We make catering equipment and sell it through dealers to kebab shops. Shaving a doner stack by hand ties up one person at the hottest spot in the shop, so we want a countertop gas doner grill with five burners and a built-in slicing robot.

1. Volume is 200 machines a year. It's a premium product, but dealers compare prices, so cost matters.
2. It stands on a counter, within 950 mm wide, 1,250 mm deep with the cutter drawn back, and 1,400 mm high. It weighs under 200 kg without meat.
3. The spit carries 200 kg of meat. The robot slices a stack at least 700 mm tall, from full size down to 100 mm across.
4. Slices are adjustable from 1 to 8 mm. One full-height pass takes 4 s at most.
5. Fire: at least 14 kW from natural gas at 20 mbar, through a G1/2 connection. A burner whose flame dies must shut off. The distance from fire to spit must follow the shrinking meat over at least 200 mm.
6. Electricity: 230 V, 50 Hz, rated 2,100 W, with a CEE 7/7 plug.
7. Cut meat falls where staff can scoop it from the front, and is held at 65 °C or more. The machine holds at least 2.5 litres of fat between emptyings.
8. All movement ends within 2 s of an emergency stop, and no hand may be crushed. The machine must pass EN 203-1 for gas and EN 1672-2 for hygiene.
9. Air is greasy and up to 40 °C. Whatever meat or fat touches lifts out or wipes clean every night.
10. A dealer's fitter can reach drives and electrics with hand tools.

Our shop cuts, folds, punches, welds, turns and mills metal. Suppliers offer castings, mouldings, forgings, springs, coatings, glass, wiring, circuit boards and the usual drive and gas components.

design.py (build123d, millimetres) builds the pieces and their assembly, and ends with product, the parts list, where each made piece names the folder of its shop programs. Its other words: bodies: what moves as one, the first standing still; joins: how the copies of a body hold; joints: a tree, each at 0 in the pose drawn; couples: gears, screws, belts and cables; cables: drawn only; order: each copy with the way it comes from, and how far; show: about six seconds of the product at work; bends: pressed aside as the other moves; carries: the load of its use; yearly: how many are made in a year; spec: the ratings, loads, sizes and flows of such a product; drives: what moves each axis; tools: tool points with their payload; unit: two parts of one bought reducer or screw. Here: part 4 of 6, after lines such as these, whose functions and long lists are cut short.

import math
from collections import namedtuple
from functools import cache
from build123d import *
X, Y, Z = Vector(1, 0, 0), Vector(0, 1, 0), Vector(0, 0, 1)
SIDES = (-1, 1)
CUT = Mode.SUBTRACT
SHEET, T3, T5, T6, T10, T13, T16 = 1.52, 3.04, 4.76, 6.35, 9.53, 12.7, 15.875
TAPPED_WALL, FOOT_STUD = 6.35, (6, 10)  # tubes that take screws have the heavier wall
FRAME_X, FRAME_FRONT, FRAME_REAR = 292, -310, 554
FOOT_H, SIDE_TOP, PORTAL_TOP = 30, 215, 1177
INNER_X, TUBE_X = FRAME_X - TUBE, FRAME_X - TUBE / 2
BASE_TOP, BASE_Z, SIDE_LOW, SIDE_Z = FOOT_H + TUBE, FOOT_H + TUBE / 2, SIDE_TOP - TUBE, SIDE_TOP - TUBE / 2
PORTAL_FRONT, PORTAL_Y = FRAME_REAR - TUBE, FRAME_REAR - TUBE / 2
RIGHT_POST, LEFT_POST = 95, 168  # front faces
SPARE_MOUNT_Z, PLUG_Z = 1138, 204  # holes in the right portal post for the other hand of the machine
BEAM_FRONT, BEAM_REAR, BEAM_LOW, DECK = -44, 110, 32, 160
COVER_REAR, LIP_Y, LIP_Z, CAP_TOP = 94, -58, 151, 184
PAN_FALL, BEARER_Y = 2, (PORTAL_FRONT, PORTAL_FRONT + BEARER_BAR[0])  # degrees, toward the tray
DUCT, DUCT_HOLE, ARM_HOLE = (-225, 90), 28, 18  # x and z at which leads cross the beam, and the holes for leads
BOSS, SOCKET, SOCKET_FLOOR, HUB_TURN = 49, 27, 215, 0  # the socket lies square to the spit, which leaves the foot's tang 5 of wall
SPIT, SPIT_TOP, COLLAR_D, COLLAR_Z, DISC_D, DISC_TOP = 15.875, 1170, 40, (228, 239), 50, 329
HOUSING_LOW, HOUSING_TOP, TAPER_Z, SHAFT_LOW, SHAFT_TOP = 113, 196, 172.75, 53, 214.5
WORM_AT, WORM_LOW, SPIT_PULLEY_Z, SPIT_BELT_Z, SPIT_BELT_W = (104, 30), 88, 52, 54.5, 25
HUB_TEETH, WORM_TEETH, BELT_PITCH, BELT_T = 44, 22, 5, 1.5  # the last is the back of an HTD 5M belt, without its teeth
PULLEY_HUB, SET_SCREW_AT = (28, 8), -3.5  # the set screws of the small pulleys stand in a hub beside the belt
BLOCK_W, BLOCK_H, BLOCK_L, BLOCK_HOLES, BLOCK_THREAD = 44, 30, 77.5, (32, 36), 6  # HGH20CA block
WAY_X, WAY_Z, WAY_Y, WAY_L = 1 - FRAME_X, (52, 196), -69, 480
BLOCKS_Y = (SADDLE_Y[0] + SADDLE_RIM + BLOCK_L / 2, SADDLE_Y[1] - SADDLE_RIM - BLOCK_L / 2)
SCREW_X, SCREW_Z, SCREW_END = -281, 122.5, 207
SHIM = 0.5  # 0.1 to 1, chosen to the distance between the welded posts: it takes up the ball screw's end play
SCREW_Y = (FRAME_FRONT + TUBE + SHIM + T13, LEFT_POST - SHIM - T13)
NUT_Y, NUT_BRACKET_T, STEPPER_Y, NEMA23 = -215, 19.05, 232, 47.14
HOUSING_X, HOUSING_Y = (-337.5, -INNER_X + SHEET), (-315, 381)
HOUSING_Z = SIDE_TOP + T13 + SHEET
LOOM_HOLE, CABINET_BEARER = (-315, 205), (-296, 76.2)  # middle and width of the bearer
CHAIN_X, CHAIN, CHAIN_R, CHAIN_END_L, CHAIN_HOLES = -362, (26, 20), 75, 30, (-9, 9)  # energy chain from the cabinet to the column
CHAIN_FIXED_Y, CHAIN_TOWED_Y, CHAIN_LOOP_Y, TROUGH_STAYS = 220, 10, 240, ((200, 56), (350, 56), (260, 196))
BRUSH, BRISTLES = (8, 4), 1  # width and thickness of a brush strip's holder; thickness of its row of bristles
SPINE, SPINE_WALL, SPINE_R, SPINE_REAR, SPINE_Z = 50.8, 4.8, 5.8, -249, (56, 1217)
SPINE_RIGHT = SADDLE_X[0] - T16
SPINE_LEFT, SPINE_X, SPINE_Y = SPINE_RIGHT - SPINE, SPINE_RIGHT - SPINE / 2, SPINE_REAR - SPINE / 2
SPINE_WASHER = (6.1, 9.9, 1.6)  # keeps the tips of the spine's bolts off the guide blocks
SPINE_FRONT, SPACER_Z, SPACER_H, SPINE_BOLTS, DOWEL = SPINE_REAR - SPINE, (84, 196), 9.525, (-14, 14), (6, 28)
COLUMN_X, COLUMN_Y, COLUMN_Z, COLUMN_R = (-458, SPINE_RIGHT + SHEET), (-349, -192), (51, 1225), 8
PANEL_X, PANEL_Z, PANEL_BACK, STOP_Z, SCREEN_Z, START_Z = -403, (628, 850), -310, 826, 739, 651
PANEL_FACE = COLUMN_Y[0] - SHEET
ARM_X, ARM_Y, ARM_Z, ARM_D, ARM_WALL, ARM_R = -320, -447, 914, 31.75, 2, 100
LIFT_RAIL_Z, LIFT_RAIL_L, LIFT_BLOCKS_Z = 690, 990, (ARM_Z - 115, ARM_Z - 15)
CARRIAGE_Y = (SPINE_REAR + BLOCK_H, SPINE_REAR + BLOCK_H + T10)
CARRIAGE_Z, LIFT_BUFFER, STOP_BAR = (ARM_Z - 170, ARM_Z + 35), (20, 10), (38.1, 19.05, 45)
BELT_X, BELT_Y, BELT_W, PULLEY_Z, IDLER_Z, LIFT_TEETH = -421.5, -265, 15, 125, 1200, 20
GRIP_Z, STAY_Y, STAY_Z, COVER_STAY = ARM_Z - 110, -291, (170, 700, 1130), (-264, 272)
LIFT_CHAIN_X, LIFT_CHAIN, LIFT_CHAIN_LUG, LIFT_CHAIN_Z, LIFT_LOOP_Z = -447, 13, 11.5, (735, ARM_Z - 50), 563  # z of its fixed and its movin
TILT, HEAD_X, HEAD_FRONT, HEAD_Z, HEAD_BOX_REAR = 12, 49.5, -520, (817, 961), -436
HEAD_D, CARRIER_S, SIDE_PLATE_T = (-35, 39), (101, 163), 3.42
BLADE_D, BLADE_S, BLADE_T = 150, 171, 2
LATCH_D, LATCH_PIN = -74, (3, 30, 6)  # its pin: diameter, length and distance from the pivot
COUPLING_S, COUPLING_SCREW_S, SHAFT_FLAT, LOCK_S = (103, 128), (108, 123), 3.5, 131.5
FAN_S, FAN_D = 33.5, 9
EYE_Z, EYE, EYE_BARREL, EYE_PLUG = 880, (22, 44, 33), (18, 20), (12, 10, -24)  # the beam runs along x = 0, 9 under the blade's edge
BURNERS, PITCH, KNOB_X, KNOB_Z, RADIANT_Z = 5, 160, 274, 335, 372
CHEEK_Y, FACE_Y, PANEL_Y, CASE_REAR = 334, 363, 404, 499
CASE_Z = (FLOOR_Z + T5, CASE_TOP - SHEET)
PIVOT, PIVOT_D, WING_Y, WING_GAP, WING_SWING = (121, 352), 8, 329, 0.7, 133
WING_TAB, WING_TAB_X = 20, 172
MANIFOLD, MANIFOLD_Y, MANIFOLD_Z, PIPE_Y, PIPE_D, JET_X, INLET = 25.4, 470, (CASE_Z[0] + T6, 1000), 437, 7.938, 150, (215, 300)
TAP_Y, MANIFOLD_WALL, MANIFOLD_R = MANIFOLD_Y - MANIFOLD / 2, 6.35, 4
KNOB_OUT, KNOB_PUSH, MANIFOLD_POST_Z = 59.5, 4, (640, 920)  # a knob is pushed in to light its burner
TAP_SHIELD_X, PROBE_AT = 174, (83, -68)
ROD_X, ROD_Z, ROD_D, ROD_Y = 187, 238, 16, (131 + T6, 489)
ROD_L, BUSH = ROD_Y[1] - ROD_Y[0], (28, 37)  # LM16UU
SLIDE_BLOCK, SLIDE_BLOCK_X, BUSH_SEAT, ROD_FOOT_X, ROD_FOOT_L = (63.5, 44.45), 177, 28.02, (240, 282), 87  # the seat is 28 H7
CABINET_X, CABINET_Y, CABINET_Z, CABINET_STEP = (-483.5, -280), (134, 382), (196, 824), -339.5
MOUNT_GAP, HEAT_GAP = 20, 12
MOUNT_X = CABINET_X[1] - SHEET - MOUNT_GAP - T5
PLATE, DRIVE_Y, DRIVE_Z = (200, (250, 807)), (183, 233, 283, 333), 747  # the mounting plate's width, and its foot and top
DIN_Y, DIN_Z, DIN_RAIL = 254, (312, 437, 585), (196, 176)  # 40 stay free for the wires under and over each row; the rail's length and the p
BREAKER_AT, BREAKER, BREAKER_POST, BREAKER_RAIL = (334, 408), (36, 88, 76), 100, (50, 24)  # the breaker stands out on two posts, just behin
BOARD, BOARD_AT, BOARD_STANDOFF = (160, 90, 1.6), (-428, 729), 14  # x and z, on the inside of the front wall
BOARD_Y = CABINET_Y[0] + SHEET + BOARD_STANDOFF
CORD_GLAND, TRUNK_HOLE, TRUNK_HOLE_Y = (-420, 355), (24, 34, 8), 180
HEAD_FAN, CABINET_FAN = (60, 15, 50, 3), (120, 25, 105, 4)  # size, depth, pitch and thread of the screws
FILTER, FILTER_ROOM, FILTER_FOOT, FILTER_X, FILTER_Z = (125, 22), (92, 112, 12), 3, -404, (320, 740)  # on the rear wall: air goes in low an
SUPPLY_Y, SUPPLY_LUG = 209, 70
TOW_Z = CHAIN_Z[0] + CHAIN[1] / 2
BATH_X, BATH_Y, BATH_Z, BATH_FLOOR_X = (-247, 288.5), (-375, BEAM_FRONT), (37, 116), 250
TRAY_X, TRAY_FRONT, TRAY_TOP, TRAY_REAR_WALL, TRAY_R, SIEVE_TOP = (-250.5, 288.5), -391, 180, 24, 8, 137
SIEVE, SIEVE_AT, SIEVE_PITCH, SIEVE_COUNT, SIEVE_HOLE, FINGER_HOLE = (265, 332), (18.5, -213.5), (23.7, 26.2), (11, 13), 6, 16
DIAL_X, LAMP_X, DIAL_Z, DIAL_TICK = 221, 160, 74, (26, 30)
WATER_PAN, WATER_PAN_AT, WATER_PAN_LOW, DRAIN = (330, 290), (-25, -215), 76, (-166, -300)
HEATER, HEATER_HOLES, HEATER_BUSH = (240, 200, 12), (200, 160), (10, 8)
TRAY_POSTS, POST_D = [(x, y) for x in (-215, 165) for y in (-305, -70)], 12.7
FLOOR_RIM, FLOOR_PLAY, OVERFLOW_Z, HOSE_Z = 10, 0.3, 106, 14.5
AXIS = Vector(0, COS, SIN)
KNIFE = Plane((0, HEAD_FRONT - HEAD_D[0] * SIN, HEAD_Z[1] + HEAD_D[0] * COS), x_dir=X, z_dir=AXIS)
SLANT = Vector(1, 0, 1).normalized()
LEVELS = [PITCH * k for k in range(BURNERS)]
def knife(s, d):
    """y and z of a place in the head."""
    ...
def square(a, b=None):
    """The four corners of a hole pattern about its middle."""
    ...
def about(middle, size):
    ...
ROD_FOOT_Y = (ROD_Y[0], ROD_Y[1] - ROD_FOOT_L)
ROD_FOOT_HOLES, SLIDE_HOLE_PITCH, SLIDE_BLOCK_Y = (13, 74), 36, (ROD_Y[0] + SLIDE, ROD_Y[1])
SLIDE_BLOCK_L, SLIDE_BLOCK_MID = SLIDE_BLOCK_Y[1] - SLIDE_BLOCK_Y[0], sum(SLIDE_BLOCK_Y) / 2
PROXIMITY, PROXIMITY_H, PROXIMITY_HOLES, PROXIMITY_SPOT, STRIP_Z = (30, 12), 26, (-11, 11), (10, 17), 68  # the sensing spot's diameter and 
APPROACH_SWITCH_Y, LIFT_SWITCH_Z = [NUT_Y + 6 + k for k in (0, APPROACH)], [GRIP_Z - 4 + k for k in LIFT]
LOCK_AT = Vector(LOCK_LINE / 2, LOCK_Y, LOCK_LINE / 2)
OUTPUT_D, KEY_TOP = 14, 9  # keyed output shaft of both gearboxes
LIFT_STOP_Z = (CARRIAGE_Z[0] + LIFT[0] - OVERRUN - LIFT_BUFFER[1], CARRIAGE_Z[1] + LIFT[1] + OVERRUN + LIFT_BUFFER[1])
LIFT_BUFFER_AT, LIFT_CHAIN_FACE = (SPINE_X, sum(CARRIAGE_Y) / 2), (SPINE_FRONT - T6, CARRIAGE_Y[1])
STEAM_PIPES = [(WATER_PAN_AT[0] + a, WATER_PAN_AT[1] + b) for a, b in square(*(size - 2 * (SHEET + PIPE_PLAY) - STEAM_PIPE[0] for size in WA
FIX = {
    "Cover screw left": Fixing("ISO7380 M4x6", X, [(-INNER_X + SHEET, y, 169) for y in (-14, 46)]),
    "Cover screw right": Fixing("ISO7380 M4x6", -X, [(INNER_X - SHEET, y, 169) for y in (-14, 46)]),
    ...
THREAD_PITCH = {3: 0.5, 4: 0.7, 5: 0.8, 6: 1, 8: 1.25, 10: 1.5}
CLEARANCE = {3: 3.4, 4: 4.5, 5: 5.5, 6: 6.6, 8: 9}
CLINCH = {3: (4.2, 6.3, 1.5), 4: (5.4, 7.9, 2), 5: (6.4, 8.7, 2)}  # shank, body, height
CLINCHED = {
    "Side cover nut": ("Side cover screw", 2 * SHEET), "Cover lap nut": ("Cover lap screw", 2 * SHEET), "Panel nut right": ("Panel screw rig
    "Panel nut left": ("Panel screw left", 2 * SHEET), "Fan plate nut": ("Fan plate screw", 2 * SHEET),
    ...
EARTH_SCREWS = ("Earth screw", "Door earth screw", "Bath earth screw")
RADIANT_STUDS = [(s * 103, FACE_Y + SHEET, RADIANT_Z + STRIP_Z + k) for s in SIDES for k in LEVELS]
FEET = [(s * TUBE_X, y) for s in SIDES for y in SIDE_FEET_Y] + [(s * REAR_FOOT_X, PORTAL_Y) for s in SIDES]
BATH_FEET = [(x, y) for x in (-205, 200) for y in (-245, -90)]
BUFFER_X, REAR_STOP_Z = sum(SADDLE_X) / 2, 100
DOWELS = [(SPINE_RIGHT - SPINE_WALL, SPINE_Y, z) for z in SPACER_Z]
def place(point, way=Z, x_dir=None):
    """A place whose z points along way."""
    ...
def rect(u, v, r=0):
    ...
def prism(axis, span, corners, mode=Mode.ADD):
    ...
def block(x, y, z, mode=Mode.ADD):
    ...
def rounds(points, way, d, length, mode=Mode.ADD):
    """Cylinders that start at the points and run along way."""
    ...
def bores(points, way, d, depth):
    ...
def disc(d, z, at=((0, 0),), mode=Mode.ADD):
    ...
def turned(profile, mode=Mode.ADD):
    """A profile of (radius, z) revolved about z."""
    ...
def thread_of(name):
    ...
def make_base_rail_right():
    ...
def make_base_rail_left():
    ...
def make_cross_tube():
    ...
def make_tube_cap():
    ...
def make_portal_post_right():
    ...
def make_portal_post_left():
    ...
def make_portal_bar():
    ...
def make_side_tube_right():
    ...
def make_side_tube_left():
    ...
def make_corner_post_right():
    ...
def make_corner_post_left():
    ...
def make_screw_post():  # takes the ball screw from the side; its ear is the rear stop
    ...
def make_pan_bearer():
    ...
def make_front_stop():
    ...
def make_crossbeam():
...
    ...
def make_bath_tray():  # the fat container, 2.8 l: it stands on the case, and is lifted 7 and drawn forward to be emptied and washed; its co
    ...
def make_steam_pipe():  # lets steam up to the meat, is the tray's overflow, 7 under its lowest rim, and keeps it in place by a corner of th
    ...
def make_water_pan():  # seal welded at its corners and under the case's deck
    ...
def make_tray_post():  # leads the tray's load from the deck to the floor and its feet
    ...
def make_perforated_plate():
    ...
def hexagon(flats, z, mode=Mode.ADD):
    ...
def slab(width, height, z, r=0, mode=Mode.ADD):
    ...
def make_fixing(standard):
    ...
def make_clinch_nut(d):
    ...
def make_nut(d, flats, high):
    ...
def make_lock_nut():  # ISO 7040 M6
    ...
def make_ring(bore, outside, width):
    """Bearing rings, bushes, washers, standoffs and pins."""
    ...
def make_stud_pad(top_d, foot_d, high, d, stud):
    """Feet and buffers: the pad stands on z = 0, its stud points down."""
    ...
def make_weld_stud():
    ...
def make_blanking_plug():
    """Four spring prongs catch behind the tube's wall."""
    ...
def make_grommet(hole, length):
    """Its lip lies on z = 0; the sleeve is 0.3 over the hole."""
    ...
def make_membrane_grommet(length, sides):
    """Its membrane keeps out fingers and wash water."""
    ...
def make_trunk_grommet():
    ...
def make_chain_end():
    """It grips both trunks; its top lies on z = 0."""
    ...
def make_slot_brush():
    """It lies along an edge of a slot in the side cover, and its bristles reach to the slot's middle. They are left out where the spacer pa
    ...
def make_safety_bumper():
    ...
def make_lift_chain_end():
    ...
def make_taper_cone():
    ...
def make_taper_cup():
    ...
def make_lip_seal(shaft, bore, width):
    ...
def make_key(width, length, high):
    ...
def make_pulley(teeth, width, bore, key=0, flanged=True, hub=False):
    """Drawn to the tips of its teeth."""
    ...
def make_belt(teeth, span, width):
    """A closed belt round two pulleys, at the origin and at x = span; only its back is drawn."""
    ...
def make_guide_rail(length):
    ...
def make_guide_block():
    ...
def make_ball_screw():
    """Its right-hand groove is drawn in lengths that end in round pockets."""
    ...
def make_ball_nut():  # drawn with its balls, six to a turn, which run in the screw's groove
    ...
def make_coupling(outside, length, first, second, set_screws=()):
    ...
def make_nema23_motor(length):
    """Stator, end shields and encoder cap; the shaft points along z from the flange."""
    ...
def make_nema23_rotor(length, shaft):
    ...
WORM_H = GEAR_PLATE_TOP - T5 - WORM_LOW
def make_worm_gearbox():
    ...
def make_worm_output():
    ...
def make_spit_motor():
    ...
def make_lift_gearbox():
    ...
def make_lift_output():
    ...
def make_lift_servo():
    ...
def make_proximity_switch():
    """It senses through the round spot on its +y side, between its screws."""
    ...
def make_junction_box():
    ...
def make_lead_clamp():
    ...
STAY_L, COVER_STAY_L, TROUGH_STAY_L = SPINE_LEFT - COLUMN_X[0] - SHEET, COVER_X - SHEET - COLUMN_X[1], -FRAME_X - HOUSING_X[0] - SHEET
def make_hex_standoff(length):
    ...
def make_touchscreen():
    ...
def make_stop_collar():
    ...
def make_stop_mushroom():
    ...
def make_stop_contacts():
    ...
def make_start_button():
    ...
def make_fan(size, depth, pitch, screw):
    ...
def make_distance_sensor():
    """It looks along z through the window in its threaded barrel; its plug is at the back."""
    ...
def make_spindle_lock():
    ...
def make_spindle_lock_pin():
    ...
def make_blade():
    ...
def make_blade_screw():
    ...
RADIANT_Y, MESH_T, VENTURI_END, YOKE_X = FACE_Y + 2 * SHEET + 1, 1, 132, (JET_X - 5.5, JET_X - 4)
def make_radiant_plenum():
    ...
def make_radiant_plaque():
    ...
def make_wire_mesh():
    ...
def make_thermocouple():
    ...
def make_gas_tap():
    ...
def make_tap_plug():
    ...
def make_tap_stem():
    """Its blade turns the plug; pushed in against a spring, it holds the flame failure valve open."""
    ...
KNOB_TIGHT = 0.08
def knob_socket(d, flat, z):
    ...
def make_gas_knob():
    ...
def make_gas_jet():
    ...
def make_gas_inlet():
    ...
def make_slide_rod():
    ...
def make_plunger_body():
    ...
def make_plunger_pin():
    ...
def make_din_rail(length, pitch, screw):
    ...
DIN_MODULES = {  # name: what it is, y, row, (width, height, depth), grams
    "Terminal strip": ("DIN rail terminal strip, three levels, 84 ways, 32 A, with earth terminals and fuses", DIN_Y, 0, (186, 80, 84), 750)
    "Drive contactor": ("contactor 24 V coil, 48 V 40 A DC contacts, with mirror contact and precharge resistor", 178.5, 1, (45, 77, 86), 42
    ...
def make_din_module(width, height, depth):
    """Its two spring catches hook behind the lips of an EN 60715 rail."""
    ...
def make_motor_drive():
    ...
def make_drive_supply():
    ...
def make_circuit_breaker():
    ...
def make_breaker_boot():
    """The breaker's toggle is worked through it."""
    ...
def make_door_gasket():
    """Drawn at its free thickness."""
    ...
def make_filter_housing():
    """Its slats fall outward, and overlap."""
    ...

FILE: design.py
@cache
def make_filter_mat():
    width, height, room = FILTER_ROOM
    with BuildPart() as part:
        slab(width, height, (0, room))
    return part.part


def make_mains_plug():  # CEE 7/7
    with BuildPart() as part:
        turned([(0, 0), (6, 0), (8, 18), (18.3, 30), (18.3, 52, 1), (0, 52)])
        disc(4.8, (52, 71), [(s * 9.5, 0) for s in SIDES])
    return part.part


def make_cable_gland():
    with BuildPart() as part:
        disc(16, (-8, 6))
        hexagon(19, (0, 3.5))
        turned([(0, 5.5), (10.6, 5.5), (10.6, 20), (7.6, 25), (0, 25)])
        disc(10, (-8, 25), mode=CUT)
    return part.part


def make_bath_heater():
    width, length, high = HEATER
    with BuildPart() as part:
        slab(width, length, (-high, 0), 10)
        disc(HEATER_BUSH[0] + 2, (-HEATER_BUSH[1], 0), square(*HEATER_HOLES), CUT)
        disc(CLEARANCE[4], (-high, 0), square(*HEATER_HOLES), CUT)
    return part.part


G1, G34, NIPPLE_LOW = (33.249, 2.309), (26.441, 1.814), 26  # ISO 228 G1 and G3/4
COCK_Z, STANDPIPE, COCK_PORT = (WATER_PAN_LOW + SHEET, WATER_PAN_LOW + 18), (24, 20), (14, 12)
HOSE, HOSE_TAIL, TAIL_D = (19, 25), (22, 50), 19.6  # bore and outside; the tail's reach from the elbow's axis, and its diameter over the barbs


def cock_ports(way):
    """Two windows, down to the pan's floor."""
    with Locations(place((0, 0, COCK_Z[0] + 1 + COCK_PORT[1] / 2), way)):
        Box(*COCK_PORT, 40, mode=CUT)


def make_drain_cock():
    """It is screwed into the nipple from above, with thread sealant."""
    with BuildPart() as part:
        disc(G34[0], (WATER_PAN_LOW - 12, COCK_Z[0]))
        hexagon(30, COCK_Z)
        disc(STANDPIPE[1], (WATER_PAN_LOW - 12, COCK_Z[0]), mode=CUT)
        disc(STANDPIPE[0] + 0.04, (WATER_PAN_LOW - 4, COCK_Z[1]), mode=CUT)
        disc(STANDPIPE[0] + 1.04, (WATER_PAN_LOW - 2, WATER_PAN_LOW), mode=CUT)
        cock_ports(Y)
    return part.part


def make_drain_lever():
    """The overflow pipe: a quarter turn by its two wings brings its windows behind those of the cock."""
    with BuildPart() as part:
        disc(STANDPIPE[0], (WATER_PAN_LOW - 3.98, OVERFLOW_Z))
        disc(STANDPIPE[0] + 1, (WATER_PAN_LOW - 1.98, WATER_PAN_LOW - 0.02))
        prism("x", about(0, 3), rect(about(0, 42), (OVERFLOW_Z - 8, OVERFLOW_Z + 6), 3))
        disc(STANDPIPE[1], (WATER_PAN_LOW - 4, OVERFLOW_Z + 6), mode=CUT)
        cock_ports(X)
    return part.part


def make_drain_elbow():
    with BuildPart() as part:
        disc(30, (2, NIPPLE_LOW))
        hexagon(38, (NIPPLE_LOW - 3, BATH_Z[0] - 1))
        rounds([(0, 0, HOSE_Z)], Y, TAIL_D, HOSE_TAIL[1])
        disc(G1[0], (NIPPLE_LOW, BATH_Z[0]), mode=CUT)
        disc(26, (HOSE_Z - 8.5, NIPPLE_LOW), mode=CUT)
        bores([(0, 0, HOSE_Z)], Y, HOSE[0] - 2, HOSE_TAIL[1])
    return part.part


def make_hose_clip():
    with BuildPart() as part:
        disc(HOSE[1] + 1.4, (0, 9))
        block((HOSE[1] / 2, HOSE[1] / 2 + 9), (-9, 9), (0, 9))
        disc(HOSE[1], (0, 9), mode=CUT)
    return part.part


def make_thermostat():
    with BuildPart() as part:
        slab(40, 36, (-31, -SHEET), 2)
        disc(6.04, (-20, 0), mode=CUT)
        disc(10.1, (-20, -15), mode=CUT)
        disc(3, (-9, 0), [(s * 14, 0) for s in SIDES], CUT)
    return part.part


def make_thermostat_spindle():
    with BuildPart() as part:
        disc(6, (-19, 18))
        disc(10, (-19.95, -15.05))
        block((1.6, 3), (-3, 3), (2, 18), CUT)
    return part.part


def make_bath_dial():
    with BuildPart() as part:
        turned([(0, 2.2), (19, 2.2), (19, 0.5), (24, 0.5), (23, 5, 1), (15, 7), (0, 7)])
        with BuildSketch(Plane.XY.offset(6)):
            RegularPolygon(14.5, 8, major_radius=False, rotation=22.5)
        extrude(amount=19, taper=6)
        disc(19, (24, 25), mode=CUT)
        prism("x", (-1.5, 1.5), [(-23, 4), (-10, 4), (-10, 23), (-15, 23)])
        knob_socket(6 - KNOB_TIGHT, 1.6, (2, 18))
    return part.part


def make_pilot_lamp():
    with BuildPart() as part:
        turned([(0, -26), (5, -26), (5, 0), (6.2, 0), (5.8, 1.8, 1), (0, 2.2)])
    return part.part


# ---------------------------------------------------------------- assembly

def fixings(name):
    """The copies of a row of screws, studs or rivets."""
    standard, way, points = FIX[name]
    return [place(p, -way if standard.startswith("STUD") else way) * make_fixing(standard) for p in points]


def behind(name, depth, piece):
    """A piece on the shank of each of these screws, at that depth."""
    return [place(Vector(p) - FIX[name].way * depth, -FIX[name].way) * piece for p in FIX[name].points]


def clinch_nuts(name):
    screws, depth = CLINCHED[name]
    return behind(screws, depth, make_clinch_nut(thread_of(screws)[0]))


def on_knife(s, way=Z):
    return KNIFE.location * place((0, 0, s), way)


def on_screw(y, way=Y):
    return place((SCREW_X, y, SCREW_Z), way)


def on_belt(y, z):
    return place((BELT_X, y, z), -Y)


def on_panel(z):
    return place((PANEL_X, PANEL_FACE, z), -Y)


def on_mount(y, z):
    return place((MOUNT_X, y, z), -X)


def on_filter(z):
    return place((FILTER_X, CABINET_Y[1], z), Y, -X)


def on_hose(reach):
    return place((DRAIN[0], DRAIN[1] + reach, HOSE_Z), Y)


def on_burners(x, y, z, way=-Y):
    return [place((x, y, z + k), way) for k in LEVELS]


def on_slides(y):
    return [place((s * ROD_X, y, ROD_Z), Y) for s in SIDES]


def din_module(name):
    _, y, level, size, _ = DIN_MODULES[name]
    return on_mount(y, DIN_Z[level]) * make_din_module(*size)


WORM_SPAN, WORM_TURN = math.hypot(*WORM_AT), math.degrees(math.atan2(WORM_AT[1], WORM_AT[0]))
HUB_AT, WORM, GEARBOX_Y = Rot(Z=HUB_TURN), Pos(*WORM_AT, WORM_LOW), SPINE_REAR + T6
FAN_AT = place((CARRIER_X[1], *knife(FAN_S, FAN_D)), -X, AXIS)
DIAL_AT = place((DIAL_X, BATH_Y[0], DIAL_Z), -Y)
EYE_AT = place((0, HEAD_BOX_REAR - SHEET, EYE_Z), Y, -X)
ON_LATCH, ON_LOCK = on_knife(0) * Pos(Y=LATCH_D), place((-HEAD_X, *knife(LOCK_S, 0)), -X)
STEPPER_L, KNIFE_MOTOR_L, MAINS_PLUG = 80, 100, (CORD_GLAND[0], 470, 18.3)

if __name__ == "__main__":
    assembly = Compound(children=[
        Pos() * make_base_rail_right(),  # Base rail right
        Pos() * make_base_rail_left(),  # Base rail left
        Pos() * make_cross_tube(),  # Cross tube
        *[place((x, y, BASE_Z), way) * make_tube_cap() for x, y, way in ((TUBE_X, FRAME_FRONT, Y), (TUBE_X, FRAME_REAR, -Y), (-TUBE_X, FRAME_REAR, -Y))],  # Tube cap
        Pos() * make_portal_post_right(),  # Portal post right
        Pos() * make_portal_post_left(),  # Portal post left
        Pos() * make_portal_bar(),  # Portal bar
        Pos() * make_side_tube_right(),  # Side tube right
        Pos() * make_side_tube_left(),  # Side tube left
        Pos() * make_corner_post_right(),  # Corner post right
        Pos() * make_corner_post_left(),  # Corner post left
        Pos() * make_screw_post(),  # Screw post
        Pos() * make_pan_bearer(),  # Pan bearer
        Pos() * make_front_stop(),  # Front stop
        Pos() * make_crossbeam(),  # Crossbeam
        *[place((x, 0, 0), X) * make_beam_end() for x in (-INNER_X - T5, INNER_X)],  # Beam end
        *[place((INNER_X + T5, y, z), X) * make_cap_spacer() for _, y, z in FIX["Beam cap screw"].points],  # Cap spacer
        *[place((DUCT[0], y, DUCT[1]), Y, X) * make_membrane_grommet(T5, SIDES) for y in (BEAM_FRONT + T5, BEAM_REAR)],  # Duct grommet
        Pos() * make_beam_cover(),  # Beam cover
        Pos() * make_beam_cap(),  # Beam cap
        Pos() * make_beam_floor(),  # Beam floor
        Pos() * make_beam_hatch(),  # Beam hatch
        Pos(0, COVER_REAR, DECK) * Rot(X=PAN_FALL) * make_drip_pan(),  # Drip pan
        *[place((*p, FOOT_H), -Z) * make_stud_pad(33, 33, FOOT_H, *FOOT_STUD) for p in FEET],  # Foot
        place((FRAME_X, PORTAL_Y, PLUG_Z), X) * make_blanking_plug(),  # Blanking plug

        Pos() * make_hub_housing(),  # Hub housing
        Pos(Z=TAPER_Z) * make_taper_cup(),  # Hub bearing cup
        Pos(Z=TAPER_Z) * make_taper_cone(),  # Hub bearing cone
        Pos(Z=HOUSING_LOW) * make_ring(32.4, 47, 12),  # Shaft bearing outer
        Pos(Z=HOUSING_LOW) * make_ring(25, 32, 12),  # Shaft bearing inner
        Pos(Z=HOUSING_TOP - 7) * make_lip_seal(32, 52, 7),  # Hub seal
        HUB_AT * make_hub_shaft(),  # Hub shaft
        HUB_AT * place((HUB_KEY[3] - HUB_KEY[4], 0, HUB_KEY[2]), X, Z) * make_key(*HUB_KEY[:2], 6),  # Hub key
        HUB_AT * place((PULLEY_KEY[3] - PULLEY_KEY[4], 0, PULLEY_KEY[2]), X, Z) * make_key(*PULLEY_KEY[:2], 7),  # Pulley key
        HUB_AT * make_hub(),  # Hub
        Pos() * make_shaft_spacer(),  # Shaft spacer
        Pos() * make_pulley_spacer(),  # Pulley spacer
        HUB_AT * Pos(Z=SPIT_PULLEY_Z) * make_pulley(HUB_TEETH, WORM_LOW - SPIT_PULLEY_Z, SHAFT_SEAT + 0.02, 8, False),  # Hub pulley
        Pos(Z=SPIT_PULLEY_Z - T3) * make_end_washer(),  # End washer
        Pos() * make_gear_plate(),  # Gear plate
        *behind("Gear plate stud", 2 * T5, make_lock_nut()),  # Gear plate nut
        WORM * make_worm_gearbox(),  # Worm gearbox
        WORM * make_worm_output(),  # Worm wheel
        WORM * place((-54, 30, WORM_H / 2), -X) * make_spit_motor(),  # Spit motor
        Pos(*WORM_AT, SPIT_PULLEY_Z) * make_pulley(WORM_TEETH, 30, OUTPUT_D + 0.02, 5, hub=True),  # Worm pulley
        Pos(Z=SPIT_BELT_Z) * Rot(Z=WORM_TURN) * make_belt((HUB_TEETH, WORM_TEETH), WORM_SPAN, SPIT_BELT_W),  # Spit belt
        Pos() * make_spit_foot(),  # Spit foot
        Pos() * make_spit(),  # Spit
        Pos(Z=DISC_TOP - T5) * make_spit_disc(),  # Spit disc
        Pos() * make_top_clamp(),  # Top clamp
        Pos() * make_top_arm(),  # Top arm
        Pos() * make_top_socket(),  # Top socket

        *[place((WAY_X, WAY_Y, z), -X) * make_guide_rail(WAY_L) for z in WAY_Z],  # Approach rail
        *[place((WAY_X, y, z), -X) * make_guide_block() for z in WAY_Z for y in BLOCKS_Y],  # Approach block
        on_screw(SCREW_Y[0] - T13) * make_bearing_block(),  # Bearing block
        on_screw(SCREW_Y[1] + T13, -Y) * make_bearing_block(),  # Bearing block
        *[on_screw(y) * make_ring(17.5, 28, 8) for y in (SCREW_Y[0] - 8, SCREW_Y[1])],  # Screw bearing outer
        *[on_screw(y) * make_ring(12, 17.1, 8) for y in (SCREW_Y[0] - 8, SCREW_Y[1])],  # Screw bearing inner
        *[shim for end in ("Front", "Rear") for shim in behind(f"{end} bearing screw", T13, make_ring(6, 12, SHIM))],  # Bearing shim
        on_screw(0) * make_ball_screw(),  # Ball screw
        on_screw(NUT_Y) * make_ball_nut(),  # Ball nut
        Pos() * make_nut_bracket(),  # Nut bracket
        Pos() * make_saddle(),  # Saddle
        on_screw(SCREW_END - 13) * make_coupling(25, 30, 10, 8),  # Screw coupling
        Pos() * make_stepper_bracket(),  # Stepper bracket
        on_screw(STEPPER_Y, -Y) * make_nema23_motor(STEPPER_L),  # Approach motor
        on_screw(STEPPER_Y, -Y) * make_nema23_rotor(STEPPER_L, 21),  # Approach rotor
        *[place((-TUBE_X, y, BASE_TOP), Z, Y) * make_proximity_switch() for y in APPROACH_SWITCH_Y],  # Approach switch
        place((BUFFER_X, FRAME_FRONT, WAY_Z[0]), Y) * make_stud_pad(15, 15, 5, 4, 6),  # Approach buffer
        place((BUFFER_X, LEFT_POST, REAR_STOP_Z), -Y) * make_stud_pad(15, 15, 5, 4, 6),  # Approach buffer
        Pos() * make_axis_housing(),  # Axis housing
        Pos() * make_side_cover(),  # Side cover
        *[Pos(HOUSING_X[0] - SHEET - BRUSH[1] / 2, 0, z) * Rot(Y=turn) * make_slot_brush() for z in SPACER_Z for turn in (0, 180)],  # Slot brush
        Pos() * make_chain_trough(),  # Chain trough
        *[place((-FRAME_X, *p), -X) * make_hex_standoff(TROUGH_STAY_L) for p in TROUGH_STAYS],  # Trough stay
        *[Pos(CHAIN_X, y, z) * make_chain_end() for y, z in ((CHAIN_FIXED_Y, CABINET_Z[0]), (CHAIN_TOWED_Y, TOW_Z))],  # Chain end
        Pos() * make_cabinet_bearer(),  # Cabinet bearer

        *[Pos(SPINE_RIGHT, SPINE_Y, z) * make_spine_spacer() for z in SPACER_Z],  # Spine spacer
        *[place(p, X) * make_ring(0, *DOWEL) for p in DOWELS],  # Spine dowel
        *behind("Spine bolt", 0, make_ring(*SPINE_WASHER)),  # Spine washer
        Pos() * make_spine(),  # Spine
        place((SPINE_X, SPINE_REAR, LIFT_RAIL_Z), Y, Z) * make_guide_rail(LIFT_RAIL_L),  # Lift rail
        *[place((SPINE_X, SPINE_REAR, z), Y, Z) * make_guide_block() for z in LIFT_BLOCKS_Z],  # Lift block
        Pos() * make_lower_stop(),  # Lower stop
        Pos() * make_upper_stop(),  # Upper stop
        *[place((*LIFT_BUFFER_AT, z), way) * make_stud_pad(LIFT_BUFFER[0], *LIFT_BUFFER, 6, 9) for z, way in zip(LIFT_STOP_Z, (Z, -Z))],  # Lift buffer
        Pos() * make_motor_plate(),  # Motor plate
        on_belt(GEARBOX_Y, PULLEY_Z) * make_lift_gearbox(),  # Lift gearbox
        on_belt(GEARBOX_Y, PULLEY_Z) * make_lift_output(),  # Lift output
        on_belt(GEARBOX_Y, PULLEY_Z) * make_lift_servo(),  # Lift servo
        on_belt(BELT_Y + 10, PULLEY_Z) * make_pulley(LIFT_TEETH, 20, OUTPUT_D + 0.02, 5, hub=True),  # Lift pulley
        Pos() * make_idler_plate(),  # Idler plate
        on_belt(SPINE_REAR, IDLER_Z) * make_ring(8.1, 16, 27),  # Idler sleeve
        on_belt(BELT_Y + 10, IDLER_Z) * make_pulley(LIFT_TEETH, 20, 16.04),  # Idler wheel
        place((BELT_X, BELT_Y + BELT_W / 2, PULLEY_Z), -Y, Z) * make_belt((LIFT_TEETH, LIFT_TEETH), IDLER_Z - PULLEY_Z, BELT_W),  # Lift belt
        Pos() * make_carriage(),  # Carriage
        place((SPINE_X, CARRIAGE_Y[1], ARM_Z), Y) * make_lead_clamp(),  # Lead clamp
        Pos() * make_belt_grip(),  # Belt grip
        Pos() * make_belt_jaw(),  # Belt jaw
        *[place((SPINE_LEFT, STAY_Y, z), -X, Z) * make_proximity_switch() for z in LIFT_SWITCH_Z],  # Lift switch
        Pos() * make_junction_box(),  # Junction box
        Pos() * make_chain_bracket(),  # Chain bracket
        *[place((LIFT_CHAIN_X, y, z), Y * s) * make_lift_chain_end() for s, y, z in zip(SIDES, LIFT_CHAIN_FACE, LIFT_CHAIN_Z)],  # Lift chain end
        *[place((SPINE_LEFT, STAY_Y, z), -X, Z) * make_hex_standoff(STAY_L) for z in STAY_Z],  # Shell stay
        place((COLUMN_X[1], *COVER_STAY), X) * make_hex_standoff(COVER_STAY_L),  # Cover stay
        Pos() * make_column_shell(),  # Column shell
        Pos() * make_column_head(),  # Column head
        Pos() * make_column_floor(),  # Column floor
        Pos() * make_column_cover(),  # Column cover
        Pos() * make_column_cap(),  # Column cap
        Pos() * make_safety_bumper(),  # Safety bumper
        Pos() * make_motor_hood(),  # Motor hood
        Pos() * make_tow_bracket(),  # Tow bracket
        Pos() * make_control_panel(),  # Control panel
        on_panel(SCREEN_Z) * make_touchscreen(),  # Touchscreen
        on_panel(STOP_Z) * make_stop_collar(),  # Stop collar
        on_panel(STOP_Z) * make_stop_mushroom(),  # Stop mushroom
        on_panel(STOP_Z) * make_stop_contacts(),  # Stop contacts
        on_panel(START_Z) * make_start_button(),  # Start button
        on_panel(START_Z) * Pos(Z=-SHEET - 3) * make_nut(16, 19, 3),  # Start nut

        Pos() * make_arm(),  # Arm
        Pos() * make_arm_flange(),  # Arm flange
        Pos() * make_head_plate(),  # Head plate
        *[at * make_grommet(ARM_HOLE, T6 + 1) for at in (place((ARM_X, CARRIAGE_Y[0], ARM_Z), Y), place((CARRIER_X[0], ARM_Y, ARM_Z), X))],  # Arm grommet
        Pos() * make_head_floor(),  # Head floor
        on_knife(0) * make_knife_carrier(),  # Knife carrier

        *[on_knife(s) * make_ring(17.5, 28, 8) for s in (SEAT_S, SPACER_S[1])],  # Spindle bearing outer
        *[on_knife(s) * make_ring(12, 17.1, 8) for s in (SEAT_S, SPACER_S[1])],  # Spindle bearing inner
        on_knife(0) * make_bearing_spacer(),  # Bearing spacer
        on_knife(0) * make_spindle_collar(),  # Spindle collar
        on_knife(0) * make_bearing_cap(),  # Bearing cap
        ON_LOCK * make_spindle_lock(),  # Spindle lock
        ON_LOCK * make_spindle_lock_pin(),  # Spindle lock pin
        on_knife(NOSE_S - SEAL_W) * make_lip_seal(16, 28, SEAL_W),  # Spindle seal
        on_knife(0) * make_spindle(),  # Spindle
        *[on_knife(FLANGE_S) * Pos(*p) * make_ring(0, 3, 6) for p in DRIVE_PINS],  # Drive pin
        on_knife(BLADE_S) * make_blade(),  # Blade
        on_knife(BLADE_S + BLADE_T) * make_blade_screw(),  # Blade screw
        on_knife(COUPLING_S[0]) * make_coupling(20, COUPLING_S[1] - COUPLING_S[0], 8, 8, [s - COUPLING_S[0] for s in COUPLING_SCREW_S]),  # Knife coupling
        on_knife(CARRIER_S[0]) * make_nema23_motor(KNIFE_MOTOR_L),  # Knife motor
        on_knife(CARRIER_S[0]) * make_nema23_rotor(KNIFE_MOTOR_L, 12.5),  # Knife rotor
        on_knife(0) * make_guard_disc(),  # Guard disc
        on_knife(0) * make_guard_ring(),  # Guard ring
        ON_LATCH * make_ring_latch(),  # Ring latch
        ON_LATCH * Pos(0, LATCH_PIN[2], CARRIER_S[1] - 1 - LATCH_PIN[1]) * make_ring(0, *LATCH_PIN[:2]),  # Latch pin
        ON_LATCH * Pos(Z=CARRIER_S[1] + T3 + 0.1) * make_ring(8.4, 16, 0.5),  # Latch washer
        Pos() * make_head_hood(),  # Head hood
        Pos() * make_fan_plate(),  # Fan plate
        FAN_AT * make_fan(*HEAD_FAN),  # Head fan
        EYE_AT * make_distance_sensor(),  # Distance sensor
        EYE_AT * Pos(Z=SHEET) * make_nut(EYE_BARREL[0], 24, 4),  # Sensor nut
        Pos() * make_chute(),  # Chute
        Pos() * make_splash_shield(),  # Splash shield

        *[place((0, y, 0), Y * -s, X * s) * make_rod_plate() for s in SIDES for y in (ROD_Y[0] - T6 / 2, ROD_Y[1] + T6 / 2)],  # Rod plate
        *[Pos(0, y + ROD_FOOT_L / 2, SIDE_TOP) * Rot(Z=90 - 90 * s) * make_rod_foot() for s in SIDES for y in ROD_FOOT_Y],  # Rod foot
        STRIP.location * make_notched_strip(),  # Notched strip
        *[at * make_slide_rod() for at in on_slides(ROD_Y[0])],  # Slide rod
        *[Pos(s * SLIDE_BLOCK_X, SLIDE_BLOCK_MID) * Rot(Z=90 - 90 * s) * make_slide_block() for s in SIDES],  # Slide block
        *[on_slides(y)[1] * make_ring(ROD_D + 0.04, *BUSH) for y in (SLIDE_BLOCK_Y[0], SLIDE_BLOCK_Y[1] - BUSH[1])],  # Slide bush
        *[place((-ROD_X, y, ROD_Z), way) * make_floating_bush() for y, way in zip(SLIDE_BLOCK_Y, (Y, -Y))],  # Floating bush
        Pos() * make_lock_bracket(),  # Lock bracket
        place(LOCK_AT, SLANT) * make_plunger_body(),  # Plunger body
        place(LOCK_AT, SLANT) * make_plunger_pin(),  # Plunger pin
        place(LOCK_AT - SLANT * T5, -SLANT) * make_nut(10, 16, 5),  # Plunger nut
        Pos() * make_burner_floor(),  # Burner floor
        Pos() * make_cheek_left(),  # Cheek left
        Pos() * make_cheek_right(),  # Cheek right
        Pos() * make_tap_shield(),  # Tap shield
        Pos() * make_knob_box(),  # Knob box
        Pos() * make_burner_top(),  # Burner top
        Pos() * make_top_liner(),  # Top liner
        Pos() * make_sill(),  # Sill
        Pos() * make_burner_back(),  # Burner back
        Pos() * make_heat_baffle(),  # Heat baffle
        Pos() * make_wing_left(),  # Wing left
        Pos() * make_wing_right(),  # Wing right
        *[Pos(s * WING_TAB_X, WING_Y, CASE_Z[0] + 1) * make_wing_tab() for s in SIDES],  # Wing tab
        *behind("Upper pivot screw", -0.6, make_ring(8.4, 16, 0.5)),  # Upper wave washer
        *behind("Lower pivot screw", -0.6, make_ring(8.4, 16, 0.5)),  # Lower wave washer
        *[at * make_wire_mesh() for at in on_burners(0, FACE_Y + SHEET + MESH_T, RADIANT_Z)],  # Wire mesh
        *[at * make_radiant_strip() for at in on_burners(0, RADIANT_Y, RADIANT_Z + STRIP_Z)],  # Radiant strip
        *[at * make_radiant_plenum() for at in on_burners(0, RADIANT_Y, RADIANT_Z)],  # Radiant plenum
        *[at * make_radiant_plaque() for at in on_burners(0, RADIANT_Y, RADIANT_Z)],  # Radiant plaque
        *[at * make_thermocouple() for at in on_burners(PROBE_AT[0], RADIANT_Y, RADIANT_Z + PROBE_AT[1])],  # Thermocouple
        *[place(p, Y) * make_weld_stud() for p in RADIANT_STUDS],  # Radiant stud
        *[place((x, RADIANT_Y + 1.5, z), Y) * make_nut(4, 7, 3.2) for x, _, z in RADIANT_STUDS],  # Radiant nut
        Pos() * make_manifold(),  # Manifold
        Pos(KNOB_X, MANIFOLD_Y, MANIFOLD_Z[1]) * make_manifold_cap(),  # Manifold cap
        Pos() * make_manifold_foot(),  # Manifold foot
        *[place((KNOB_X, MANIFOLD_Y + MANIFOLD / 2, z), Y) * make_manifold_post() for z in MANIFOLD_POST_Z],  # Manifold post
        place((INLET[0], MANIFOLD_Y, INLET[1]), Y) * make_gas_inlet(),  # Gas inlet
        *[at * make_gas_tap() for at in on_burners(KNOB_X, TAP_Y, KNOB_Z)],  # Gas tap
        *[at * make_tap_plug() for at in on_burners(KNOB_X, TAP_Y, KNOB_Z)],  # Tap plug
        *[at * make_tap_stem() for at in on_burners(KNOB_X, TAP_Y, KNOB_Z)],  # Tap stem
        *[at * make_gas_knob() for at in on_burners(KNOB_X, TAP_Y - KNOB_OUT, KNOB_Z)],  # Gas knob
        *[at * make_gas_pipe() for at in on_burners(PIPE_X[0], PIPE_Y, KNOB_Z, X)],  # Gas pipe
        *[at * make_gas_jet() for at in on_burners(JET_X, PIPE_Y, KNOB_Z, -X)],  # Gas jet
        *[at * make_nut(6, 10, 3) for at in on_burners(YOKE_X[0], PIPE_Y, KNOB_Z, -X)],  # Jet nut

        Pos() * make_cabinet_body(),  # Cabinet body
        Pos() * make_cabinet_back(),  # Cabinet back
        Pos() * make_cabinet_top(),  # Cabinet top
        Pos() * make_cabinet_floor(),  # Cabinet floor
        Pos(*LOOM_HOLE, HOUSING_Z + T3) * make_grommet(DUCT_HOLE, T3),  # Loom grommet
        Pos(CHAIN_X, TRUNK_HOLE_Y, CABINET_Z[0] + T3) * make_trunk_grommet(),  # Trunk grommet
        Pos() * make_cabinet_door(),  # Cabinet door
        Pos() * make_door_frame(),  # Door frame
        Pos() * make_door_gasket(),  # Door gasket
        place((CABINET_X[0] - SHEET, *BREAKER_AT), -X) * make_breaker_boot(),  # Breaker boot
        Pos() * make_heat_shield(),  # Heat shield
        Pos() * make_mounting_plate(),  # Mounting plate
        *[place((CABINET_X[1] - SHEET, y, z), -X) * make_ring(4, 10, MOUNT_GAP) for _, y, z in FIX["Mounting plate screw"].points],  # Plate standoff
        *behind("Board screw", BOARD[2], make_ring(3, 6, BOARD_STANDOFF)),  # Board standoff
        place((BOARD_AT[0], BOARD_Y, BOARD_AT[1]), Y, -Z) * make_controller_board(),  # Controller board
        on_mount(DRIVE_Y[0], DRIVE_Z) * make_motor_drive(),  # Lift drive
        on_mount(DRIVE_Y[1], DRIVE_Z) * make_motor_drive(),  # Knife drive
        *[on_mount(y, DRIVE_Z) * make_motor_drive() for y in DRIVE_Y[2:]],  # Stepper drive
        *[on_mount(DIN_Y, z) * make_din_rail(*DIN_RAIL, 4) for z in DIN_Z],  # DIN rail
        *[on_mount(y, z) * make_hex_standoff(BREAKER_POST) for _, y, z in FIX["Breaker rail screw"].points],  # Breaker post
        on_mount(*BREAKER_AT) * Pos(Z=BREAKER_POST) * make_din_rail(*BREAKER_RAIL, 5),  # Breaker rail
        din_module("Terminal strip"),  # Terminal strip
        din_module("Drive contactor"),  # Drive contactor
        din_module("Backup contactor"),  # Backup contactor
        din_module("Brake relay"),  # Brake relay
        din_module("Mains filter"),  # Mains filter
        on_mount(*BREAKER_AT) * Pos(Z=BREAKER_POST) * make_circuit_breaker(),  # Circuit breaker
        on_mount(SUPPLY_Y, DIN_Z[2]) * make_drive_supply(),  # Drive supply
        din_module("Logic supply"),  # Logic supply
        din_module("Safety relay"),  # Safety relay
        din_module("Network gateway"),  # Network gateway
        place(MAINS_PLUG, Y) * make_mains_plug(),  # Mains plug
        place((*CORD_GLAND, CABINET_Z[0]), -Z) * make_cable_gland(),  # Cable gland
        Pos(*CORD_GLAND, CABINET_Z[0] + T3) * make_nut(16, 20, 4.5),  # Gland nut
        place((FILTER_X, CABINET_Y[1] - SHEET, FILTER_Z[0]), -Y) * make_fan(*CABINET_FAN),  # Cabinet fan
        *[on_filter(z) * make_filter_housing() for z in FILTER_Z],  # Filter housing
        *[on_filter(z) * make_filter_mat() for z in FILTER_Z],  # Filter mat
        *[nut for name in EARTH_SCREWS for nut in behind(name, SHEET + CLINCH[4][2], make_nut(4, 7, 3.2))],  # Earth lug nut

        Pos() * make_bath_case(),  # Bath case
        Pos() * make_bath_side(),  # Bath side
        Pos() * make_bath_floor(),  # Bath floor
        place((DUCT[0], BATH_Y[1] - SHEET, DUCT[1]), -Y) * make_membrane_grommet(SHEET, (-1,)),  # Bath grommet
        Pos() * make_bath_tray(),  # Bath tray
        *[Pos(*p) * make_steam_pipe() for p in STEAM_PIPES],  # Steam pipe
        *[Pos(*p, BATH_Z[0] + SHEET) * make_tray_post() for p in TRAY_POSTS],  # Tray post
        *[Pos(SIEVE_AT[0] + s * (SIEVE[0] + 1) / 2, SIEVE_AT[1], SIEVE_TOP) * make_perforated_plate() for s in SIDES],  # Perforated plate
        Pos() * make_water_pan(),  # Water pan
        Pos(*DRAIN, NIPPLE_LOW) * make_ring(G34[0], G1[0], WATER_PAN_LOW - NIPPLE_LOW),  # Drain nipple
        Pos(*DRAIN) * make_drain_cock(),  # Drain cock
        Pos(*DRAIN) * make_drain_lever(),  # Drain lever
        Pos(*DRAIN) * make_drain_elbow(),  # Drain elbow
        on_hose(HOSE_TAIL[0]) * make_ring(*HOSE, FRAME_REAR - DRAIN[1] - HOSE_TAIL[0]),  # Drain hose
        on_hose(HOSE_TAIL[0] + 10) * make_hose_clip(),  # Hose clip
        Pos(*WATER_PAN_AT, WATER_PAN_LOW) * make_bath_heater(),  # Bath heater
        *behind("Heater screw", HEATER[2] - HEATER_BUSH[1], make_ring(4, *HEATER_BUSH)),  # Heater bush
        DIAL_AT * make_thermostat(),  # Thermostat
        DIAL_AT * make_thermostat_spindle(),  # Thermostat spindle
        DIAL_AT * make_bath_dial(),  # Bath dial
        DIAL_AT * Pos(Z=24) * make_ring(0, 19, 1.2),  # Dial cap
        place((LAMP_X, BATH_Y[0], DIAL_Z), -Y) * make_pilot_lamp(),  # Pilot lamp
        place((LAMP_X, BATH_Y[0] + SHEET, DIAL_Z), Y) * make_nut(10, 16, 5),  # Lamp nut
        *[place((*p, BATH_Z[0]), -Z) * make_stud_pad(28, 18, BATH_Z[0], 5, 8) for p in BATH_FEET],  # Bath foot
        *[Pos(*p, BATH_Z[0] + SHEET) * make_clinch_nut(5) for p in BATH_FEET],  # Bath foot nut

        *fixings("Cover screw left"),  # Cover screw left
        *fixings("Cover screw right"),  # Cover screw right
        *fixings("Beam cap screw"),  # Beam cap screw
        *fixings("Beam floor screw"),  # Beam floor screw
        *fixings("Hatch screw"),  # Hatch screw
        *fixings("Hub housing screw"),  # Hub housing screw
        *fixings("Hub end screw"),  # Hub end screw
        *fixings("Worm screw"),  # Worm screw
        *fixings("Worm pulley screw"),  # Worm pulley screw
        *fixings("Lift pulley screw"),  # Lift pulley screw
        *fixings("Clamp screw"),  # Clamp screw
        *fixings("Arm set screw"),  # Arm set screw
        *fixings("Way screw"),  # Way screw
        *fixings("Saddle screw"),  # Saddle screw
        *fixings("Front bearing screw"),  # Front bearing screw
        *fixings("Rear bearing screw"),  # Rear bearing screw
        *fixings("Ball nut screw"),  # Ball nut screw
        *fixings("Nut bracket screw"),  # Nut bracket screw
        *fixings("Stepper bracket screw"),  # Stepper bracket screw
        *fixings("Stepper screw"),  # Stepper screw
        *fixings("Approach switch screw"),  # Approach switch screw
        *fixings("Housing screw"),  # Housing screw
        *fixings("Blanking screw"),  # Blanking screw
        *fixings("Side cover screw"),  # Side cover screw
        *fixings("Cover lap screw"),  # Cover lap screw
        *fixings("Trough screw"),  # Trough screw
        *fixings("Fixed chain screw"),  # Fixed chain screw
        *fixings("Tow screw"),  # Tow screw
        *fixings("Bearer screw"),  # Bearer screw
        *fixings("Rod foot screw"),  # Rod foot screw
        *fixings("Front rod screw"),  # Front rod screw
        *fixings("Rear rod screw"),  # Rear rod screw
        *fixings("Spine bolt"),  # Spine bolt
        *fixings("Lift rail screw"),  # Lift rail screw
        *fixings("Lift stop screw"),  # Lift stop screw
        *fixings("Carriage screw"),  # Carriage screw
        *fixings("Motor plate screw"),  # Motor plate screw
        *fixings("Gearbox screw"),  # Gearbox screw
        *fixings("Idler screw"),  # Idler screw
        *fixings("Belt grip screw"),  # Belt grip screw
        *fixings("Belt jaw screw"),  # Belt jaw screw
        *fixings("Lift switch screw"),  # Lift switch screw
        *fixings("Junction box screw"),  # Junction box screw
        *fixings("Chain bracket screw"),  # Chain bracket screw
        *fixings("Lift chain screw"),  # Lift chain screw
        *fixings("Carriage chain screw"),  # Carriage chain screw
        *fixings("Arm screw"),  # Arm screw
        *fixings("Lead clamp screw"),  # Lead clamp screw
        *fixings("Stay screw"),  # Stay screw
        *fixings("Cover stay screw"),  # Cover stay screw
        *fixings("Column cap screw"),  # Column cap screw
        *fixings("Panel screw right"),  # Panel screw right
        *fixings("Panel screw left"),  # Panel screw left
        *fixings("Carrier screw"),  # Carrier screw
        *fixings("Knife motor screw"),  # Knife motor screw
        *fixings("Coupling screw"),  # Coupling screw
        *fixings("Collar screw"),  # Collar screw
        *fixings("Bearing cap screw"),  # Bearing cap screw
        *fixings("Ring screw left"),  # Ring screw left
        *fixings("Ring screw right"),  # Ring screw right
        *fixings("Latch screw"),  # Latch screw
        *fixings("Guard screw"),  # Guard screw
        *fixings("Chute screw"),  # Chute screw
        *fixings("Hood screw"),  # Hood screw
        *fixings("Shield screw"),  # Shield screw
        *fixings("Fan plate screw"),  # Fan plate screw
        *fixings("Fan screw"),  # Fan screw
        *fixings("Burner screw"),  # Burner screw
        *fixings("Lock screw"),  # Lock screw
        *fixings("Tap screw"),  # Tap screw
        *fixings("Manifold foot screw"),  # Manifold foot screw
        *fixings("Manifold post screw"),  # Manifold post screw
        *fixings("Liner screw"),  # Liner screw
        *fixings("Back screw"),  # Back screw
        *fixings("Upper pivot screw"),  # Upper pivot screw
        *fixings("Lower pivot screw"),  # Lower pivot screw
        *fixings("Cabinet screw"),  # Cabinet screw
        *fixings("Mounting plate screw"),  # Mounting plate screw
        *fixings("Drive screw"),  # Drive screw
        *fixings("DIN rail screw"),  # DIN rail screw
        *fixings("Breaker rail screw"),  # Breaker rail screw
        *fixings("Boot screw"),  # Boot screw
        *fixings("Board screw"),  # Board screw
        *fixings("Supply screw"),  # Supply screw
        *fixings("Earth screw"),  # Earth screw
        *fixings("Door earth screw"),  # Door earth screw
        *fixings("Bath earth screw"),  # Bath earth screw
        *fixings("Fan filter screw"),  # Fan filter screw
        *fixings("Exit filter screw"),  # Exit filter screw
        *fixings("Front plug screw"),  # Front plug screw
        *fixings("Side plug screw"),  # Side plug screw
        *fixings("Door screw"),  # Door screw
        *fixings("Bath screw"),  # Bath screw
        *fixings("Heater screw"),  # Heater screw
        *fixings("Tray screw"),  # Tray screw
        *fixings("Thermostat screw"),  # Thermostat screw
        *fixings("Gear plate stud"),  # Gear plate stud
        *fixings("Liner rivet"),  # Liner rivet
        *clinch_nuts("Side cover nut"),  # Side cover nut
        *clinch_nuts("Cover lap nut"),  # Cover lap nut
        *clinch_nuts("Panel nut right"),  # Panel nut right
        *clinch_nuts("Panel nut left"),  # Panel nut left
        *clinch_nuts("Fan plate nut"),  # Fan plate nut
        *clinch_nuts("Liner nut"),  # Liner nut
        *clinch_nuts("Back nut"),  # Back nut
        *clinch_nuts("Pivot nut"),  # Pivot nut
        *clinch_nuts("Earth nut"),  # Earth nut
        *clinch_nuts("Door earth nut"),  # Door earth nut
        *clinch_nuts("Bath earth nut"),  # Bath earth nut
        *clinch_nuts("Exit filter nut"),  # Exit filter nut
        *clinch_nuts("Front plug nut"),  # Front plug nut
        *clinch_nuts("Side plug nut"),  # Side plug nut
        *clinch_nuts("Bath nut"),  # Bath nut
    ])


# ---------------------------------------------------------------- product

STEEL, ALUMINIUM, BRONZE = "stainless steel 304", "aluminium 6061-T6", "phosphor bronze"
MADE_STEEL = """Base rail right, Base rail left, Cross tube, Portal post right, Portal post left, Portal bar, Side tube right, Side tube left,
Corner post right, Corner post left, Screw post, Pan bearer, Front stop, Crossbeam, Beam end, Cap spacer, Beam cover, Beam cap, Beam floor,
Drip pan, Hub housing, Hub shaft, Hub, Pulley spacer, End washer, Gear plate, Spit foot, Spit, Spit disc, Top arm, Top socket, Saddle,
Stepper bracket, Axis housing, Side cover, Motor plate, Idler plate, Belt jaw, Column shell, Column head, Column floor, Column cover, Column cap,
Motor hood, Control panel, Arm, Arm flange, Head plate, Head floor, Bearing spacer, Spindle, Guard disc, Guard ring, Head hood, Fan plate, Chute,
Splash shield, Rod plate, Rod foot, Notched strip, Lock bracket, Burner floor, Cheek left, Cheek right, Knob box, Burner top, Top liner,
Sill, Burner back, Heat baffle, Wing left, Wing right, Radiant strip, Manifold, Manifold cap, Gas pipe, Cabinet body, Cabinet back, Cabinet top, Cabinet floor,
Spine, Spine spacer, Carriage, Cabinet bearer, Mounting plate, Cabinet door, Bath case, Bath side, Bath tray, Perforated plate,
Tube cap, Beam hatch, Shaft spacer, Spindle collar, Tap shield, Water pan, Tray post, Lower stop, Upper stop, Chain bracket,
Tow bracket, Ring latch, Wing tab, Manifold foot, Manifold post, Heat shield, Bearing cap, Chain trough, Door frame, Bath floor, Steam pipe"""
MADE_ALUMINIUM = "Top clamp, Bearing block, Nut bracket, Belt grip, Knife carrier"


def listed(text):
    return [name.strip() for name in text.split(",")]


def made(name, material, finish):
    return {"folder": name.lower().replace(" ", "_"), "material": material, "finish": finish}


def bought(what, finish, grams, material=None, threads=None):
    return {"bought": what, "finish": finish, "grams": grams, **({"material": material} if material else {}), **({"threads": threads} if threads else {})}


def thread(male, d, z, at=((0, 0),), pitch=None):
    return [{"male": male, "d": d, "pitch": pitch or THREAD_PITCH[d], "from": [*p, z[0]], "to": [*p, z[1]]} for p in at]


def set_screw_threads(outside, inside, *places):
    return [{"male": False, "d": 4, "pitch": THREAD_PITCH[4], "from": [outside, 0, z], "to": [inside, 0, z]} for z in places]


def standoff(length):
    return bought(f"hexagon standoff M5 x {length:.0f}", "stainless steel", round(0.42 * length), threads=thread(True, 5, (0, -7)) + thread(False, 5, (length, length - 12)))


def fan(words, grams, size, depth, pitch, screw):
    return bought(f"fan {size} x {depth}, 24 V {words}", "black plastic", grams, threads=thread(False, screw, (0, depth), square(pitch)))


WAY_UNIT, LIFT_UNIT = (f"linear guide HGR20 x {length} with HGH20CA blocks" for length in (WAY_L, LIFT_RAIL_L))
SCREW_UNIT, TAPER_UNIT = "ball screw SFU1610 with nut, ends machined", "tapered roller bearing 30205"
STEPPER_UNIT = "closed-loop stepper motor NEMA 23, 1.2 N m, 48 V 4 A, with encoder"  # on the 10 mm lead it stalls at 680 N
WORM_UNIT = "worm gearbox NMRV030 30:1 with closed-loop stepper motor NEMA 23, 3 N m, 48 V 4 A"
SERVO_UNIT = "servo motor 48 V 400 W 1.27 N m with encoder, power-off brake and 5:1 planetary gearbox"
KNIFE_UNIT = "brushless motor NEMA 23, 48 V 190 W, 0.6 N m at 3000 rpm, with Hall sensors, shaft cut to 12.5"
IDLER_UNIT, STOP_UNIT = "idler pulley HTD 5M, 20 teeth, on two ball bearings", "emergency stop button 22 mm, twist release, two NC contacts 24 V 3 A"
RADIANT_UNIT, TAP_UNIT = "ceramic gas radiant 3.25 kW with venturi and flame thermocouple", "gas tap with flame failure valve and sprung stem, pushed in 4 mm to light"
PLUNGER_UNIT, THERMOSTAT_UNIT = "indexing plunger M10x1, pin 6, with spring", "capillary thermostat 230 V 16 A, 30 to 90 C, with off position"
LOCK_UNIT, COCK_UNIT = "spindle lock button M10x1, pin 4, with return spring", "bain-marie twist waste G3/4 with overflow pipe, opens by a quarter turn"
FOR_STAINLESS = {"finish": "stainless steel", "material": "hardened stainless steel A286"}  # self-clinching nuts and studs of the kind made for stainless sheet
FILTER_UNIT = "cabinet air filter 125, IP54, with clip-on louvre and washable G3 mat"
HUB_THREAD = set_screw_threads(PULLEY_HUB[0] / 2, KEY_TOP, SET_SCREW_AT)
BLOCK_THREADS = thread(False, 5, (BLOCK_H, BLOCK_H - BLOCK_THREAD), square(*BLOCK_HOLES[::-1]))
SWITCH = bought("inductive proximity switch 24 V 0.2 W, sensing face at its side, 5 mm on all metals", "#e0a020 plastic", 20)

pieces = {
    **{name: made(name, STEEL, "stainless steel") for name in listed(MADE_STEEL)},
    **{name: made(name, ALUMINIUM, "aluminium") for name in listed(MADE_ALUMINIUM)},
    "Slide block": made("Slide block", ALUMINIUM, "black paint"),
    "Floating bush": made("Floating bush", BRONZE, "bronze"),
    "Spindle": {**made("Spindle", STEEL, "stainless steel"), "threads": thread(True, SPINDLE_THREAD[0], (COUPLING_S[1], RELIEF[0]), pitch=SPINDLE_THREAD[1])},
    "Spindle collar": {**made("Spindle collar", STEEL, "stainless steel"), "threads": thread(False, SPINDLE_THREAD[0], (SEAT_S, COUPLING_S[1]), pitch=SPINDLE_THREAD[1])},
    "Controller board": made("Controller board", "FR4", "green plastic"),
    **{name: {"bought": f.standard, "finish": "stainless steel"} for name, f in FIX.items()},
    **{name: {"bought": f"CLINCH M{thread_of(screws)[0]}", **FOR_STAINLESS} for name, (screws, _) in CLINCHED.items()},
    **{name: bought(what, "light grey plastic", grams) for name, (what, _, _, _, grams) in DIN_MODULES.items()},
    **dict.fromkeys(("Upper pivot screw", "Lower pivot screw"), bought("shoulder screw M5, shoulder 8 x 2.2, low head 12", "stainless steel", 3, STEEL, thread(True, 5, (0, -5)))),
    "Latch screw": bought("shoulder screw M5, shoulder 8 x 3.7, low head 12, hardened", "stainless steel", 4, "stainless steel 420", thread(True, 5, (0, -5))),
    "Door screw": bought("shoulder screw M5, shoulder 8 x 3.5, low head 12", "stainless steel", 4, STEEL, thread(True, 5, (0, -5))),
    "Latch washer": bought("wave washer 8.4 x 16, strip 0.15, free height 1.5, 25 N as fitted", "stainless steel", 0.2, "stainless spring steel 301"),
    "Latch pin": {"bought": "ISO2338 3x30"},
    "Collar screw": bought("set screw M4 x 5 with brass tip", "stainless steel", 0.4, STEEL, thread(True, 4, (0, -5))),
    "Spine dowel": {"bought": "ISO2338 6x28"}, "Jet nut": {"bought": "ISO4035 M6"},
